**Background**

Small offices, workshops and home labs run 10-inch network gear: switches, patch panels, shelves and power strips. They need an open 10-inch rack, nine units high, that stands on a desk or hangs on a wall. Buyers order online and put it together themselves. We expect to sell 3,000 a year.

**Goals**

- Hold 60 kg of gear, spread evenly over height and depth, standing on a desk without scratching it.
- Let two people lift and carry it with that gear inside.
- Hang on a wall with 30 kg of gear.
- Keep the gear and its leads reachable from front and rear.
- Cool 80 W of gear without a fan.
- Ship in a carton no thicker than 100 mm. The buyer assembles the frame with one hand key.
- Factory cost: 45 dollars or less.

**Constraints**

- Overall, including everything that sticks out: at most 320 mm wide, 340 mm deep and 560 mm high.
- Empty mass: at most 6.5 kg.
- Gear: bodies up to 222.25 mm wide and 250 mm deep, front panels 254 mm wide. Hole centres are 236.525 mm across.
- Upright pattern to EIA-310 / IEC 60297: 44.45 mm units, with holes at 6.35, 22.225 and 38.1 mm in each. Gear is held by M6 cage nuts in 9.5 mm square holes, front and rear.
- Wall screws: 5 mm shank, heads up to 10 mm.
- Earth lead: M5 ring terminal. At most 0.1 ohm from any metal piece to the earth point.
- Must not tip on a 15 degree slope, empty or evenly loaded.
- Dry indoor rooms, in plain view.

The maker is a general metalwork firm with laser and punch cutting, press brakes, welding, machining, a paint line and an assembly bench. Its suppliers offer castings, extrusions, forgings, plastic and rubber mouldings, springs, wire goods and fasteners.

**Design reasoning**

## Loads to design for

The gear weighs up to 60 kg standing and 30 kg on the wall. The empty rack comes to 5.6 kg.

- **Standing:** 65.6 kg × 9.81 = 644 N, or 161 N a foot with the load centred. Gear 250 mm deep on the front rails moves the whole rack's centre 22 mm forward, and a front foot then takes 644 × 151 / 258 / 2 = 188 N.
- **Carried:** 322 N a handle; I use 330 N.
- **Hanging:** the upper two wall screws may carry everything, so 35.6 kg × 10 / 2 = 178 N each. With the load centred, the rack also pulls each of them from the wall with 178 N × 150 / 430 = 62 N.

## A frame that ships flat

Nine units need 400.05 mm. I leave 405 mm between the covers' 25 mm skirts, so the body is 455 mm high. Gear 250 mm deep plus about 50 mm for plugs gives a 300 mm body.

| Choice | Option | Result |
|---|---|---|
| Frame | Welded box | At 280 mm across its narrowest side, it can't meet the 100 mm carton |
| | Four posts, side walls, two covers | Ships flat, but adds four pieces and their joints |
| | **Two side panels with folded-in rails, two trays** | Four sheet pieces |
| Sideways stiffness | Back panel | Closes the rear, which must stay open |
| | **Corners screwed on faces at right angles** | Taken; sway is the price, and has to be worked out for 60 kg |
| Carrying | Handles on the sides | 280 + 2 × 39 = 358 mm, over the 320 mm limit |
| | Hand holes in the walls | Only 26 mm between wall and gear, and a thin sheet edge to grip |
| | **Handles on top** | 502 mm overall, under 560 mm |

Each panel is a shallow pan 27.1 mm deep. A tray fits inside it with a handle beside it, so two panels stack to 54 mm.

## Rails that let the gear past

The rails stand 223.5 mm apart, or 223.3 mm with 0.08 mm of powder on each face. Gear 222.25 mm wide passes with about 1 mm to spare. The squares are punched 9.7 mm so that they finish at about 9.5 mm, which leaves a 1.7 mm web at the rail's free edge.

The panels are 1.5 mm HC260LA steel. At 2 mm they would add about 1.2 kg and bring the rack to 6.8 kg, over the limit. The trays are 1 mm of the same steel. Aluminium sheet would be lighter, but steel already meets the mass and costs less.

HC260LA yields from 260 MPa. That is 1.5 times the highest stress I estimate, 175 MPa in the corner reliefs when a full rack is dragged until it tips, and 2.3 times the 115 MPa in the wall-hung skirt. DC01 may yield from 140 MPa: too little for the first, and only 1.2 times the second. HC260LA costs more and springs back further at the folds.

## Corners the buyer can square up

The panels stand inside the trays' skirts. Eight M5 screws hold each tray, four through the side skirts and four through the front and rear ones. A 1.5 mm sheet holds fewer than two M5 threads, so each panel gets twelve self-clinching nuts. They are pressed in from inside, and each screw draws its nut's shoulder onto the sheet.

The trays' screw holes are 6.5 mm, which leaves 0.75 mm all round for squaring the frame. At the sides there is 0.16 mm between bare sheets, exactly two coats. At front and rear there is 0.25 mm, so the panel can slide in.

## Weight into the feet, lift into the walls

The panel's bottom flange lies on the base over the feet. Each foot screw passes through a steel bush and the deck into a nut in that flange. The bush takes the clamping force, and the rubber is moulded round its rim. The feet stand 250 × 258 mm apart. With the load's centre 235 mm up and midway between the feet, the rack tips sideways first, at atan(125/235) = 28 degrees. Gear 250 mm deep on the front rails has its centre 24 mm further forward, which leaves atan(105/235) = 24 degrees. Empty, the handles raise the centre to about 247 mm, for 27 degrees.

Short, heavy gear is why the feet sit only 20 mm inside the front and rear rails. If they stood 200 mm apart in depth, gear whose centre is less than 49 mm behind the front rails would hang ahead of them. Enough of it would tip the rack forward, or backward if it hung on the rear rails. As placed, even 60 kg must sit 5.6 × 129 / 60 = 12 mm beyond the feet to tip the rack, so within 8 mm of the rails.

The handle screws pass through the top tray into the panels' top flanges, so the thin deck is only clamped. The grip is 25 mm wide and 7 mm thick at its middle. With 330 N on a 120 mm span, 9,900 N·mm / 150 mm³ = 66 MPa, well below the yield of a 6061-T6 forging, about 240 MPa.

Cost settles how the handle is made. Milled from bar I estimate 24 dollars each, so a pair would use up the whole 45 dollars. A forging should come to about 4. A die casting costs about the same, but the knees are 18 mm thick and would hold voids. A slice of extrusion would need its sawn edges machined round for the hand.

## Hanging on four screws

Each rear skirt has two keyholes 150 mm apart, narrow end upward; the pairs are 430 mm apart in height. Coated, they are 10.3 mm wide at the eye and 5.3 mm at the narrow end, so 10 mm heads and 5 mm shanks fit. The rack leans on its rear screw heads, which stand 2.75 mm proud. The wall screws' heads are therefore set 4 mm off the wall. Taking a thread core of 3.5 mm, each wall screw bends at 178 N × 3.25 mm / 4.2 mm³ = 138 MPa.

## Air and earth

Each deck has 367 holes of 4 mm, about 4,600 mm² in all, and each wall has 123 slots. Air rises through them, and cable ties pass through the wall slots. The trays' slanted side slots are backed by the panels and pass no air.

An M5 stud near the rear of the base takes the earth lead. Toothed washers under the four rear side screws must bite into unpainted seats to link base, panels and top. The model still coats every face, so masks for these seats, the clinch nuts' and the stud's have to be added.

## Pieces and processes at 3,000 a year

Stamping dies would have only 3,000 of each piece a year to pay for them. A turret punch with a cluster tool makes several vents at a stroke, where a laser would trace each one.

| Piece | Material | Process | What it asks of the shape |
|---|---|---|---|
| Panels, a mirrored pair | HC260LA, 1.5 mm | Punch, four folds, powder, press nuts | Notched corners; masked nut seats |
| Trays, 2 | HC260LA, 1 mm | Punch, five folds, powder | Corner reliefs, left unwelded; masked washer seats |
| Handles, 2 | Aluminium 6061-T6 | Drop forge, heat-treat to T6, mill soles and bores, tumble | 3 degrees of draft; 3 mm stock under the soles |
| Feet, 4 | EPDM, 80 Shore A | Moulded round the bush | Parting at the widest rim |

Bought in: 20 M5 × 8 and four M5 × 25 button-head screws, 24 clinch nuts, four headed bushes, five toothed washers, and the earth stud with two nuts and two washers.

## Order of assembly

1. Press in the stud and nuts after coating. Fit the earth washers and nuts.
2. Stand both panels in the base and start its eight screws, with toothed washers at the rear sides.
3. Screw on the feet from below.
4. Lower the top on and start its eight screws.
5. Fit the handles, square the frame and tighten everything.

## Check against the brief

| Target | Verdict |
|---|---|
| Overall size | Met: 286.7 × 305.5 × 502 mm over screw heads, feet and handles, within 320 × 340 × 560 mm |
| Mass, 6.5 kg | Met: 5.6 kg |
| Gear fit | Met: 223.3 mm opening for 222.25 mm, 405 mm between skirts for 400.05 mm, 108 squares |
| 60 kg standing | To be tested: up to 188 N a foot. Unloaded, the rubber holds the screw heads 2.25 mm off the desk; how far it creeps, and so whether they scratch, has to be worked out |
| Carrying | To be tested: handle 66 MPa; top flanges estimated at 70 MPa |
| 30 kg on the wall | To be tested: skirt estimated at 115 MPa; HC260LA yields from 260 MPa |
| 15 degree slope | Met: 24 degrees with 250 mm deep gear, 27 empty |
| 80 W; 0.1 ohm | Both to be tested |
| Carton, 100 mm | Met: 54 mm before padding |
| One key | Met for all 24 screws; the earth nuts need an 8 mm spanner |
| 45 dollars | Not costed; served by four punched sheet pieces, forged handles and no stamping dies; all pieces and labour must be priced before release |

Weak spots that remain:

- **Sideways dragging.** A full rack tips at 644 N × 125 / 463 = 174 N at the top. I estimate 155 MPa at the rear screws by then, and 175 MPa in the corner reliefs. The sheet should bear that, but the rack can still topple, so a full rack must be lifted, not dragged by one handle. It needs a label that says so, which isn't in the model yet.
- **Short, heavy gear.** A full 60 kg with its centre within 8 mm of the front rails still tips the rack forward, or backward if it hangs that close to the rear rails. The brief asks only for gear spread evenly over the depth, so the manual must bar such loads.
- **Thick powder.** At 0.12 mm a face, the side joints need 0.24 mm and have 0.16 mm, so the skirts are sprung outward. Either the paint line holds 0.08 mm or the gap must grow to 0.24 mm.
- **No sealing.** Front and rear are open, so I claim no IP rating.

design.py (build123d, millimetres) builds the pieces and their assembly, and ends with product, the parts list, where each made piece names the folder of its shop programs. Its other words: bodies: what moves as one, the first standing still; joins: how the copies of a body hold; order: each copy with the way it comes from, and how far; carries: the load of its use; yearly: how many are made in a year; spec: the ratings, loads, sizes and flows of such a product.

FILE: design.py
from math import hypot, radians, sin, tan

from build123d import *


# Body
WIDTH, DEPTH, HEIGHT = 280, 300, 455
COAT = 0.08  # powder on every face of the trays and panels; the sizes are those of the bare sheet

# Rails: 10-inch rack, with the EIA-310 hole pattern and square holes for M6 cage nuts
UNIT, UNITS, UNIT_HOLES = 44.45, 9, (6.35, 22.225, 38.1)
HOLE_SPAN, OPENING, SQUARE = 236.525, 223.5, 9.7  # coated, the squares are 9.5, and gear 222.25 wide passes with 1 to spare
NOTCH_D = 2  # marks the middle hole of each unit
TICK_L, TICK_W, TICK_DEPTH, TICK_X = 15, 0.8, 0.2, 120.5  # a line at the top of each unit

# Trays
TRAY_T, TRAY_R, SKIRT, CHAMFER = 1, 1, 25, 10
TRAY_BEND = TRAY_R + TRAY_T
DECK_Y = CHAMFER / 2  # the middle of the deck
TOE = CHAMFER - DEPTH / 2 + TRAY_BEND * tan(radians(45 / 2))  # where its flat begins
CORNER_GAP, RELIEF = 0.3, 1  # the corners are relieved and left unwelded
VENT_D, VENT_PITCH, VENT_COLUMNS, VENT_ROWS = 4, 10, 17, 21
VENT_STEP = VENT_PITCH * sin(radians(60))
GRILLE_W, GRILLE_PITCH, GRILLE_COUNT = 3, 10, 22
GRILLE_SKIRT, GRILLE_SLOPE = 7, 10  # reach of each slot from the bend, along skirt and chamfer
GILL_L, GILL_W, GILL_ANGLE, GILL_PITCH, GILL_COUNT, GILL_Z = 14, 2, 45, 10, 14, 16
KEY_D, KEY_W, KEY_RISE, KEY_SPAN = 10.5, 5.5, 7, 150  # coated, the keyholes take 5 mm wall screws

# Side panels
PANEL_T, PANEL_R = 1.5, 1.5
PANEL_BEND = PANEL_R + PANEL_T
PANEL_PLAY = 0.25  # at each rail: two coats, and 0.1 to slide in
PANEL_X = WIDTH / 2 - TRAY_T - 2 * COAT  # wall and side skirt lie coat on coat
PANEL_D, PANEL_H = DEPTH - 2 * (TRAY_T + PANEL_PLAY), HEIGHT - 2 * TRAY_T
FLANGE = PANEL_X - OPENING / 2  # rails and flanges alike
CORNER = 9.5  # rails and flanges stop short of the trays' chamfer
SLOT_W, LEVEL_L, UPRIGHT_L, UPRIGHT_PITCH, UPRIGHTS = 4, 50, 25, 14.5, 4
FIELD_PITCH_Y, FIELD_PITCH_Z, FIELD_COLUMNS, FIELD_ROWS, FIELD_Z = 60, 40, 3, 8, 6.5

# Screws: ISO 7380 button heads, M5
THREAD, SCREW_L, CLEAR_D = 5, 8, 6.5  # the wide holes let the frame be set square
HEAD_D, HEAD_H, HEAD_RIM, DOME_R = 9.5, 2.75, 0.4, 5
SOCKET_AF, SOCKET_DEPTH = 3, 2  # one hexagon key drives them all
CLINCH_D, CLINCH_H, SHANK_D, SHANK_L = 8.7, 2, 6.4, 0.9  # self-clinching nuts, shoulder on the panel's inside
SIDE_SCREW_SPAN, SIDE_SCREW_Z = 170, SKIRT / 2
END_SCREW_X, END_SCREW_Z = 125, 18

# Handles: solid, too thick in the knees to die-cast
HANDLE_L, HANDLE_W, HANDLE_H, HANDLE_X = 140, 25, 39, 122
LEG, GRIP_T, OUTER_SLOPE, INNER_SLOPE = 20, 7, 20, 19
HANDLE_SPAN = HANDLE_L - LEG
BORE_D, SEAT_Z, SOLE_HOLE, LONG_SCREW_L = 11, 18, 6, 25  # the screw and its seat
DRAFT, CORNER_R, EDGE_R, SOLE_STOCK = 3, 2.5, 1.5, 3  # of the forging

# Feet: rubber of 80 Shore A
FOOT_D, FOOT_TOP_D, FOOT_H, FOOT_R, FOOT_X, FOOT_Y = 17, 15, 8, 0.8, 125, 129  # close to the rails, against tipping by short, heavy gear
BUSH_D, BUSH_L, RIM_D, RIM_T = 8.5, 3, 12, 1  # a headed steel bush, moulded in, takes the screw's clamp
RECESS_D = 10  # for the screw's head

# Earthing
EARTH_AT, EARTH_L = (95, 130), 16  # M5 self-clinching stud, just inside the rear skirt; a ring terminal goes between its nuts
WASHER_D, WASHER_BORE, WASHER_T, TOOTHED_T, NUT_AF, NUT_H = 10, 5.3, 1, 0.6, 8, 4.7

SIDES = (-1, 1)
UP, DOWN = (0, 0, 1), (0, 0, -1)
STANDING, HANGING = (Align.CENTER, Align.CENTER, Align.MIN), (Align.CENTER, Align.CENTER, Align.MAX)
MID_Z, TOP_Z = FOOT_H + HEIGHT / 2, FOOT_H + HEIGHT
UNIT_Z = [(n - UNITS / 2) * UNIT for n in range(UNITS)]  # each unit's lower edge, from the middle
SIDE_SCREW_Y = [DECK_Y + s * SIDE_SCREW_SPAN / 2 for s in SIDES]
HANDLE_SCREWS = [(s * HANDLE_X, DECK_Y + e * HANDLE_SPAN / 2) for s in SIDES for e in SIDES]
FEET = [(s * FOOT_X, e * FOOT_Y) for s in SIDES for e in SIDES]
BASE_HOLES = {CLEAR_D: FEET, THREAD: [EARTH_AT]}
TOP_HOLES = {CLEAR_D: HANDLE_SCREWS}

# The left panel's clinch nuts as (place on its outside, way in): wall, rails, top flange, bottom flange
CLINCHES = [((0, y, e * (HEIGHT / 2 - SIDE_SCREW_Z)), (1, 0, 0)) for y in SIDE_SCREW_Y for e in SIDES]
CLINCHES += [((PANEL_X - END_SCREW_X, s * PANEL_D / 2, e * (HEIGHT / 2 - END_SCREW_Z)), (0, -s, 0)) for s in SIDES for e in SIDES]
CLINCHES += [((PANEL_X + x, y, PANEL_H / 2), DOWN) for x, y in HANDLE_SCREWS if x < 0]
CLINCHES += [((PANEL_X + x, y, -PANEL_H / 2), UP) for x, y in FEET if x < 0]  # these stand proud of the plain flange


def folded(plane, corners, t, r, length):
    """A strip folded inside its corners, which run anticlockwise; centred on the plane."""
    with BuildPart() as strip:
        with BuildSketch(plane):
            with BuildLine():
                FilletPolyline(*corners, radius=r + t)
                offset(amount=t, side=Side.LEFT)
            make_face()
        extrude(amount=length / 2, both=True)
    return strip.part


def key_z(key_way):
    """The height of a keyhole's eye, with the whole keyhole centred on the skirt."""
    return SKIRT / 2 - key_way * (KEY_RISE + (KEY_W - KEY_D) / 2) / 2


def tray(key_way, deck_holes):
    """Deck on z = 0, skirts up; the keyholes' narrow ends point along key_way in z."""
    w, d = WIDTH / 2, DEPTH / 2
    front = Plane((0, -d, CHAMFER), x_dir=(-1, 0, 0), z_dir=(0, 1, 0))
    slope = Plane((0, -d, CHAMFER), x_dir=(1, 0, 0), z_dir=(0, 1, 1))
    start, end = TOE + RELIEF, d - TRAY_BEND - RELIEF
    with BuildPart() as part:
        # Deck, chamfer, front and rear skirts
        add(folded(Plane.YZ, [(-d, SKIRT), (-d, CHAMFER), (CHAMFER - d, 0), (d, 0), (d, SKIRT)],
                   TRAY_T, TRAY_R, WIDTH - 2 * (TRAY_T + CORNER_GAP)))
        # Corner reliefs, and room for the side folds
        for s in SIDES:
            with BuildSketch(Plane.YZ.offset(s * w)):
                Polygon((d, 0), (d, TRAY_BEND), (CHAMFER - d, TRAY_BEND), (CHAMFER - d - TRAY_BEND, 0), align=None)
            extrude(amount=TRAY_BEND + RELIEF, dir=(-s, 0, 0), mode=Mode.SUBTRACT)
        # Side skirts, which cover the ends of the others
        add(folded(Plane.XZ.offset(-(start + end) / 2), [(-w, SKIRT), (-w, 0), (w, 0), (w, SKIRT)], TRAY_T, TRAY_R, end - start))
        with BuildSketch(Plane.YZ.offset(-w), Plane.YZ.offset(w - TRAY_T)):
            Polygon((CHAMFER - TRAY_BEND - d, TRAY_BEND), (d, TRAY_BEND), (d, SKIRT), (-d, SKIRT), (-d, CHAMFER), align=None)
        extrude(amount=TRAY_T)
        # Screw holes at front and rear, keyholes at the rear
        with BuildSketch(Plane.XZ):
            with Locations((0, END_SCREW_Z)), GridLocations(2 * END_SCREW_X, 0, 2, 1):
                Circle(CLEAR_D / 2)
        extrude(amount=d, both=True, mode=Mode.SUBTRACT)
        with BuildSketch(Plane.XZ.offset(-d)):
            with Locations((0, key_z(key_way))), GridLocations(KEY_SPAN, 0, 2, 1):
                Circle(KEY_D / 2)
                SlotCenterPoint((0, key_way * KEY_RISE / 2), (0, 0), KEY_W)
        extrude(amount=TRAY_T, mode=Mode.SUBTRACT)
        # Slanted slots and screw holes in the side skirts
        for s in SIDES:
            with BuildSketch(Plane.YZ.offset(s * w)):
                with Locations((DECK_Y, GILL_Z)), GridLocations(GILL_PITCH, 0, GILL_COUNT, 1):
                    SlotOverall(GILL_L, GILL_W, rotation=s * GILL_ANGLE)
                with Locations(*[(y, SIDE_SCREW_Z) for y in SIDE_SCREW_Y]):
                    Circle(CLEAR_D / 2)
            extrude(amount=-s * TRAY_T, mode=Mode.SUBTRACT)
        # Grille across the front bend
        for plane, reach in (front, GRILLE_SKIRT), (slope, GRILLE_SLOPE):
            with BuildSketch(plane):
                with Locations((0, (reach - GRILLE_W) / 2)), GridLocations(GRILLE_PITCH, 0, GRILLE_COUNT, 1):
                    SlotOverall(reach + GRILLE_W, GRILLE_W, rotation=90)
            extrude(amount=TRAY_BEND, mode=Mode.SUBTRACT)
        # Deck: fixing holes and the staggered vent field
        with BuildSketch():
            for diameter, places in deck_holes.items():
                with Locations(*places):
                    Circle(diameter / 2)
            for columns, rows in (VENT_COLUMNS, VENT_ROWS // 2 + 1), (VENT_COLUMNS + 1, VENT_ROWS // 2):
                with Locations((0, DECK_Y)), GridLocations(VENT_PITCH, 2 * VENT_STEP, columns, rows):
                    Circle(VENT_D / 2)
        extrude(amount=TRAY_T, mode=Mode.SUBTRACT)
    return part.part


def make_base_tray():
    return tray(1, BASE_HOLES)


def make_top_tray():
    return tray(-1, TOP_HOLES)


def make_left_panel():
    """The wall's outer face on x = 0, centred; rails and flanges toward +x."""
    d, h = PANEL_D / 2, PANEL_H / 2
    hole_x = PANEL_X - HOLE_SPAN / 2
    with BuildPart() as part:
        # Wall, rails, and top and bottom flanges
        with BuildSketch(Plane.YZ) as wall:
            Rectangle(PANEL_D - 2 * PANEL_BEND, PANEL_H - 2 * PANEL_BEND)
            chamfer(wall.vertices(), CORNER - PANEL_BEND)
        extrude(amount=PANEL_T)
        add(folded(Plane.XY, [(FLANGE, d), (0, d), (0, -d), (FLANGE, -d)], PANEL_T, PANEL_R, PANEL_H - 2 * CORNER))
        add(folded(Plane.XZ, [(FLANGE, h), (0, h), (0, -h), (FLANGE, -h)], PANEL_T, PANEL_R, PANEL_D - 2 * CORNER))
        # Holes for the clinch nuts
        with Locations(*[Plane(at, z_dir=way) for at, way in CLINCHES]):
            Cylinder(SHANK_D / 2, PANEL_T, align=STANDING, mode=Mode.SUBTRACT)
        # Unit lines on the front rail
        with BuildSketch(Plane.XZ.offset(d)):
            with Locations(*[(PANEL_X - TICK_X, z + UNIT) for z in UNIT_Z]):
                Rectangle(TICK_L, TICK_W)
        extrude(amount=-TICK_DEPTH, mode=Mode.SUBTRACT)
        # Cage nut holes in both rails
        with BuildSketch(Plane.XZ):
            with Locations(*[(hole_x, z + up) for z in UNIT_Z for up in UNIT_HOLES]):
                Rectangle(SQUARE, SQUARE)
            with Locations(*[(hole_x - SQUARE / 2, z + UNIT / 2) for z in UNIT_Z]):
                Circle(NOTCH_D / 2)
        extrude(amount=d, both=True, mode=Mode.SUBTRACT)
        # Vent field
        with BuildSketch(Plane.YZ):
            with Locations((0, FIELD_Z)):
                with GridLocations(FIELD_PITCH_Y, FIELD_PITCH_Z, FIELD_COLUMNS, FIELD_ROWS + 1):
                    SlotOverall(LEVEL_L, SLOT_W)
                with GridLocations(FIELD_PITCH_Y, FIELD_PITCH_Z, FIELD_COLUMNS, FIELD_ROWS), GridLocations(UPRIGHT_PITCH, 0, UPRIGHTS, 1):
                    SlotOverall(UPRIGHT_L, SLOT_W, rotation=90)
        extrude(amount=PANEL_T, mode=Mode.SUBTRACT)
    return part.part


def make_right_panel():
    return mirror(make_left_panel(), Plane.YZ)


def handle_forging():
    """The solid bridge, drafted both ways from its parting on x = 0, with stock under its soles."""
    y, top = HANDLE_L / 2, HANDLE_H
    leg, grip = y - LEG, top - GRIP_T
    half = [(leg - INNER_SLOPE, grip), (leg, grip - INNER_SLOPE), (leg, -SOLE_STOCK),
            (y, -SOLE_STOCK), (y, top - OUTER_SLOPE), (y - OUTER_SLOPE, top)]
    with BuildPart() as part:
        with BuildSketch(Plane.YZ) as outline:
            Polygon(*half, *[(-u, z) for u, z in reversed(half)], align=None)
            fillet(outline.vertices(), CORNER_R)
        extrude(amount=HANDLE_W / 2, taper=DRAFT)
        fillet(part.edges().group_by(Axis.X)[-1], EDGE_R)
        mirror(about=Plane.YZ)
    return part.part


def make_handle():
    """Stands on its milled soles at z = 0, along y."""
    with BuildPart() as part:
        add(handle_forging())
        split(bisect_by=Plane.XY)
        with Locations((0, 0, HANDLE_H)), GridLocations(0, HANDLE_SPAN, 1, 2):
            CounterBoreHole(SOLE_HOLE / 2, BORE_D / 2, HANDLE_H - SEAT_Z)
    return part.part


def make_foot_bush():
    """Hangs from z = 0, its rim at the lower end."""
    with BuildPart() as part:
        Cylinder(BUSH_D / 2, BUSH_L, align=HANGING)
        with Locations((0, 0, -BUSH_L)):
            Cylinder(RIM_D / 2, RIM_T, align=STANDING)
        Hole(WASHER_BORE / 2)
    return part.part


def foot_outline():
    with BuildPart() as part:
        Cone(FOOT_D / 2, FOOT_TOP_D / 2, FOOT_H, align=HANGING)
        fillet(part.edges().sort_by(Axis.Z)[0], FOOT_R)
    return part.part


def make_foot():
    """Hangs from z = 0; the rubber wraps the bush's rim, which holds it against the base."""
    with BuildPart() as part:
        add(foot_outline())
        Hole(BUSH_D / 2)
        with Locations((0, 0, -BUSH_L)):
            Cylinder(RIM_D / 2, RIM_T, align=STANDING, mode=Mode.SUBTRACT)
            Cylinder(RECESS_D / 2, FOOT_H, align=HANGING, mode=Mode.SUBTRACT)
    return part.part


def make_screw(length):
    with BuildPart() as part:
        with BuildSketch(Plane.XZ):
            with BuildLine():
                Polyline((SOCKET_AF / 2, HEAD_H), (0, HEAD_H), (0, -length), (THREAD / 2, -length),
                         (THREAD / 2, 0), (HEAD_D / 2, 0), (HEAD_D / 2, HEAD_RIM))
                RadiusArc((SOCKET_AF / 2, HEAD_H), (HEAD_D / 2, HEAD_RIM), DOME_R)
            make_face()
        revolve()
        with BuildSketch(Plane.XY.offset(HEAD_H)):
            RegularPolygon(SOCKET_AF / 2, 6, major_radius=False)
        extrude(amount=-SOCKET_DEPTH, mode=Mode.SUBTRACT)
    return part.part


def make_earth_stud():
    with BuildPart() as part:
        Cylinder(THREAD / 2, EARTH_L, align=STANDING)
    return part.part


def make_clinch_nut():
    """The shoulder on z = 0, the shank down in the sheet."""
    with BuildPart() as part:
        Cylinder(CLINCH_D / 2, CLINCH_H, align=STANDING)
        Cylinder(SHANK_D / 2, SHANK_L, align=HANGING)
        Hole(THREAD / 2)
    return part.part


def make_washer(t):
    with BuildPart() as part:
        with BuildSketch():
            Circle(WASHER_D / 2)
            Circle(WASHER_BORE / 2, mode=Mode.SUBTRACT)
        extrude(amount=t)
    return part.part


def make_nut():
    with BuildPart() as part:
        with BuildSketch():
            RegularPolygon(NUT_AF / 2, 6, major_radius=False)
            Circle(THREAD / 2, mode=Mode.SUBTRACT)
        extrude(amount=NUT_H)
    return part.part


def seat(at, way, lift=0):
    """A place on a face, with z along the way out of it."""
    return Plane(at, z_dir=way).offset(lift).location


# Frame screws as (place, way out), the base's before the top's; the rear side screws lie on toothed washers
SIDE_SEATS, BOND_SEATS = [[((s * WIDTH / 2, y, MID_Z + e * (HEIGHT / 2 - SIDE_SCREW_Z)), (s, 0, 0))
                           for e in SIDES for s in SIDES] for y in SIDE_SCREW_Y]
END_SEATS = [((s * END_SCREW_X, f * DEPTH / 2, MID_Z + e * (HEIGHT / 2 - END_SCREW_Z)), (0, f, 0)) for e in SIDES for f in SIDES for s in SIDES]
# Clinch nuts as (place on the outside, way in), the left panel's before the right's
CLINCH_SEATS = [((s * (PANEL_X - x), y, MID_Z + z), (-s * i, j, k)) for s in SIDES for (x, y, z), (i, j, k) in CLINCHES]

if __name__ == "__main__":
    handle, foot, foot_bush, clinch_nut = make_handle(), make_foot(), make_foot_bush(), make_clinch_nut()
    screw, long_screw, nut = make_screw(SCREW_L), make_screw(LONG_SCREW_L), make_nut()
    toothed, washer = make_washer(TOOTHED_T), make_washer(WASHER_T)
    earth = (*EARTH_AT, FOOT_H + TRAY_T)
    earth_stack = [TOOTHED_T + n * (WASHER_T + NUT_H) for n in range(2)]
    assembly = Compound(children=[
        Location((0, 0, FOOT_H)) * make_base_tray(),  # Base tray-1
        Location((0, 0, TOP_Z), (0, 180, 0)) * make_top_tray(),  # Top tray-1
        Location((-PANEL_X, 0, MID_Z)) * make_left_panel(),  # Left panel-1
        Location((PANEL_X, 0, MID_Z)) * make_right_panel(),  # Right panel-1
        *[seat(at, way, PANEL_T) * clinch_nut for at, way in CLINCH_SEATS],  # Clinch nut
        *[Location((s * HANDLE_X, DECK_Y, TOP_Z)) * handle for s in SIDES],  # Handle
        *[Location((*at, FOOT_H)) * foot for at in FEET],  # Foot
        *[Location((*at, FOOT_H)) * foot_bush for at in FEET],  # Foot bush
        *[seat((*at, FOOT_H), DOWN, BUSH_L) * screw for at in FEET],  # Foot screw
        *[seat(at, way) * screw for at, way in END_SEATS + SIDE_SEATS],  # Frame screw
        *[seat(at, way, TOOTHED_T) * screw for at, way in BOND_SEATS],  # Frame screw
        *[seat((*at, TOP_Z), UP, SEAT_Z) * long_screw for at in HANDLE_SCREWS],  # Handle screw
        *[seat(at, way) * toothed for at, way in BOND_SEATS + [(earth, UP)]],  # Toothed washer
        seat(earth, UP, -TRAY_T) * make_earth_stud(),  # Earth stud-1
        *[seat(earth, UP, z) * washer for z in earth_stack],  # Earth washer
        *[seat(earth, UP, z + WASHER_T) * nut for z in earth_stack],  # Earth nut
    ])


def put(name, numbers, way, travel=30):
    return {"put": [f"{name}-{n}" for n in numbers], "from": way, "travel": travel}


def stand_up(panel):
    """The nuts are pressed into a panel from inside, so that each screw draws its nut onto the sheet; then it is stood in the base."""
    pressing = [put("Clinch nut", [n], way, 5) for n, (at, way) in enumerate(CLINCH_SEATS, 1) if PANELS[at[0] > 0] == panel]
    return [{"group": panel[:-2], "steps": [{"put": [panel]}, *pressing]}, {"put": ["@" + panel[:-2]], "from": UP, "travel": 40}]


def screw_up(lower):
    """The eight screws of one tray; a toothed washer on each side bonds it to that panel."""
    return [put(name, [n], way) for name, seats in [("Toothed washer", BOND_SEATS), ("Frame screw", END_SEATS + SIDE_SEATS + BOND_SEATS)]
            for n, (at, way) in enumerate(seats, 1) if (at[2] < MID_Z) == lower]


OWN_KG, RATED_KG, WALL_KG = 5.6, 60, 30  # the coated rack; its gear when it stands, and when it hangs
KEY_N, KEY_PULL = (OWN_KG + WALL_KG) * 10 / 2, DEPTH / 2 / (HEIGHT - SKIRT)  # on one upper keyhole, and the share that pulls from the wall
PAINT, PANELS = "#d4d5d4 paint", ["Left panel-1", "Right panel-1"]  # the paint is a light grey powder coat
product = {
    "name": "10-inch 9U open rack",
    "yearly": 3000,
    "pieces": {
        "Base tray": {"folder": "base_tray", "material": "steel HC260LA", "finish": PAINT},
        "Top tray": {"folder": "top_tray", "material": "steel HC260LA", "finish": PAINT},
        "Left panel": {"folder": "left_panel", "material": "steel HC260LA", "finish": PAINT},
        "Right panel": {"folder": "right_panel", "material": "steel HC260LA", "finish": PAINT},
        "Handle": {"folder": "handle", "material": "aluminium 6061-T6", "finish": "aluminium"},
        "Foot": {"folder": "foot", "material": "rubber EPDM", "finish": "black rubber"},
        "Clinch nut": {"bought": f"CLINCH M{THREAD}"},
        "Foot bush": {"bought": f"headed compression limiter {WASHER_BORE} x {BUSH_D} x {BUSH_L}, head {RIM_D}",
                      "material": "mild steel S235", "finish": "zinc steel", "grams": 1.3},
        "Foot screw": {"bought": f"ISO7380 M{THREAD}x{SCREW_L}", "finish": "zinc steel"},
        "Frame screw": {"bought": f"ISO7380 M{THREAD}x{SCREW_L}", "finish": "zinc steel"},
        "Handle screw": {"bought": f"ISO7380 M{THREAD}x{LONG_SCREW_L}", "finish": "zinc steel"},
        "Toothed washer": {"bought": f"toothed lock washer DIN 6797 A M{THREAD}", "material": "spring steel", "finish": "zinc steel", "grams": 0.3},
        "Earth stud": {"bought": f"STUD M{THREAD}x{EARTH_L}"},
        "Earth washer": {"bought": f"ISO7089 M{THREAD}"},
        "Earth nut": {"bought": f"ISO4032 M{THREAD}"},
    },
    "bodies": {"frame": ["Base tray-1"]},
    "joins": [
        # Stud and nuts are clinched: the sheet flows into a groove under the shoulder
        ["Earth stud-1", "Base tray-1", "press"],
        *[[f"Clinch nut-{n}", PANELS[at[0] > 0], "press"] for n, (at, way) in enumerate(CLINCH_SEATS, 1)],
        *[[f"Foot-{n}", f"Foot bush-{n}", "overmould"] for n in range(1, 5)],
    ],

    "order": [
        {"put": ["Base tray-1"]},
        put("Earth stud", [1], DOWN), put("Toothed washer", [5], UP),
        *[put(name, [n], UP) for n in (1, 2) for name in ("Earth washer", "Earth nut")],
        *stand_up("Left panel-1"), *stand_up("Right panel-1"),
        *screw_up(lower=True),
        # Each foot is moulded over its bush, not pushed on
        *[step for n in range(1, 5) for step in (
            {"group": f"foot {n}", "steps": [{"put": [f"Foot bush-{n}"]}, put("Foot", [n], UP)]},
            {"put": [f"@foot {n}"], "from": DOWN, "travel": 30})],
        put("Foot screw", range(1, 5), DOWN),
        put("Top tray", [1], UP, 40),
        *screw_up(lower=False),
        put("Handle", (1, 2), UP), put("Handle screw", range(1, 5), UP, 50),
    ],
    "carries": [{"on": PANELS, "newtons": RATED_KG * 10}],  # standing; the gear hangs in the rails' holes

    "spec": {
        "size": [WIDTH + 2 * (HEAD_H + TOOTHED_T), DEPTH + 2 * HEAD_H, TOP_Z + HANDLE_H],
        "grams": round(1000 * OWN_KG),
        "rated_kg": RATED_KG,
        # The rails of both panels take 10-inch gear; both trays have the pair of keyholes, 430 above each other
        "mates": [["Left panel-1", "rack 10 posts 9U"], ["Top tray-1", f"holes {KEY_SPAN}"], ["Earth stud-1", f"M{THREAD}"]],
        "loads": [
            *[{"on": f"Handle-{n}", "newtons": 330, "way": UP, "at": (s * HANDLE_X, DECK_Y, TOP_Z + HANDLE_H - GRIP_T)} for n, s in enumerate(SIDES, 1)],
            # Hung on 5 mm screws, it leans on the heads of its rear screws, and the upper keyholes may carry alone
            {"on": "Top tray-1", "newtons": round(KEY_N * hypot(1, KEY_PULL)), "way": (0, KEY_PULL, 1),
             "at": (KEY_SPAN / 2, DEPTH / 2, TOP_Z - key_z(-1) + KEY_RISE + KEY_W / 2)},
        ],
    },
}
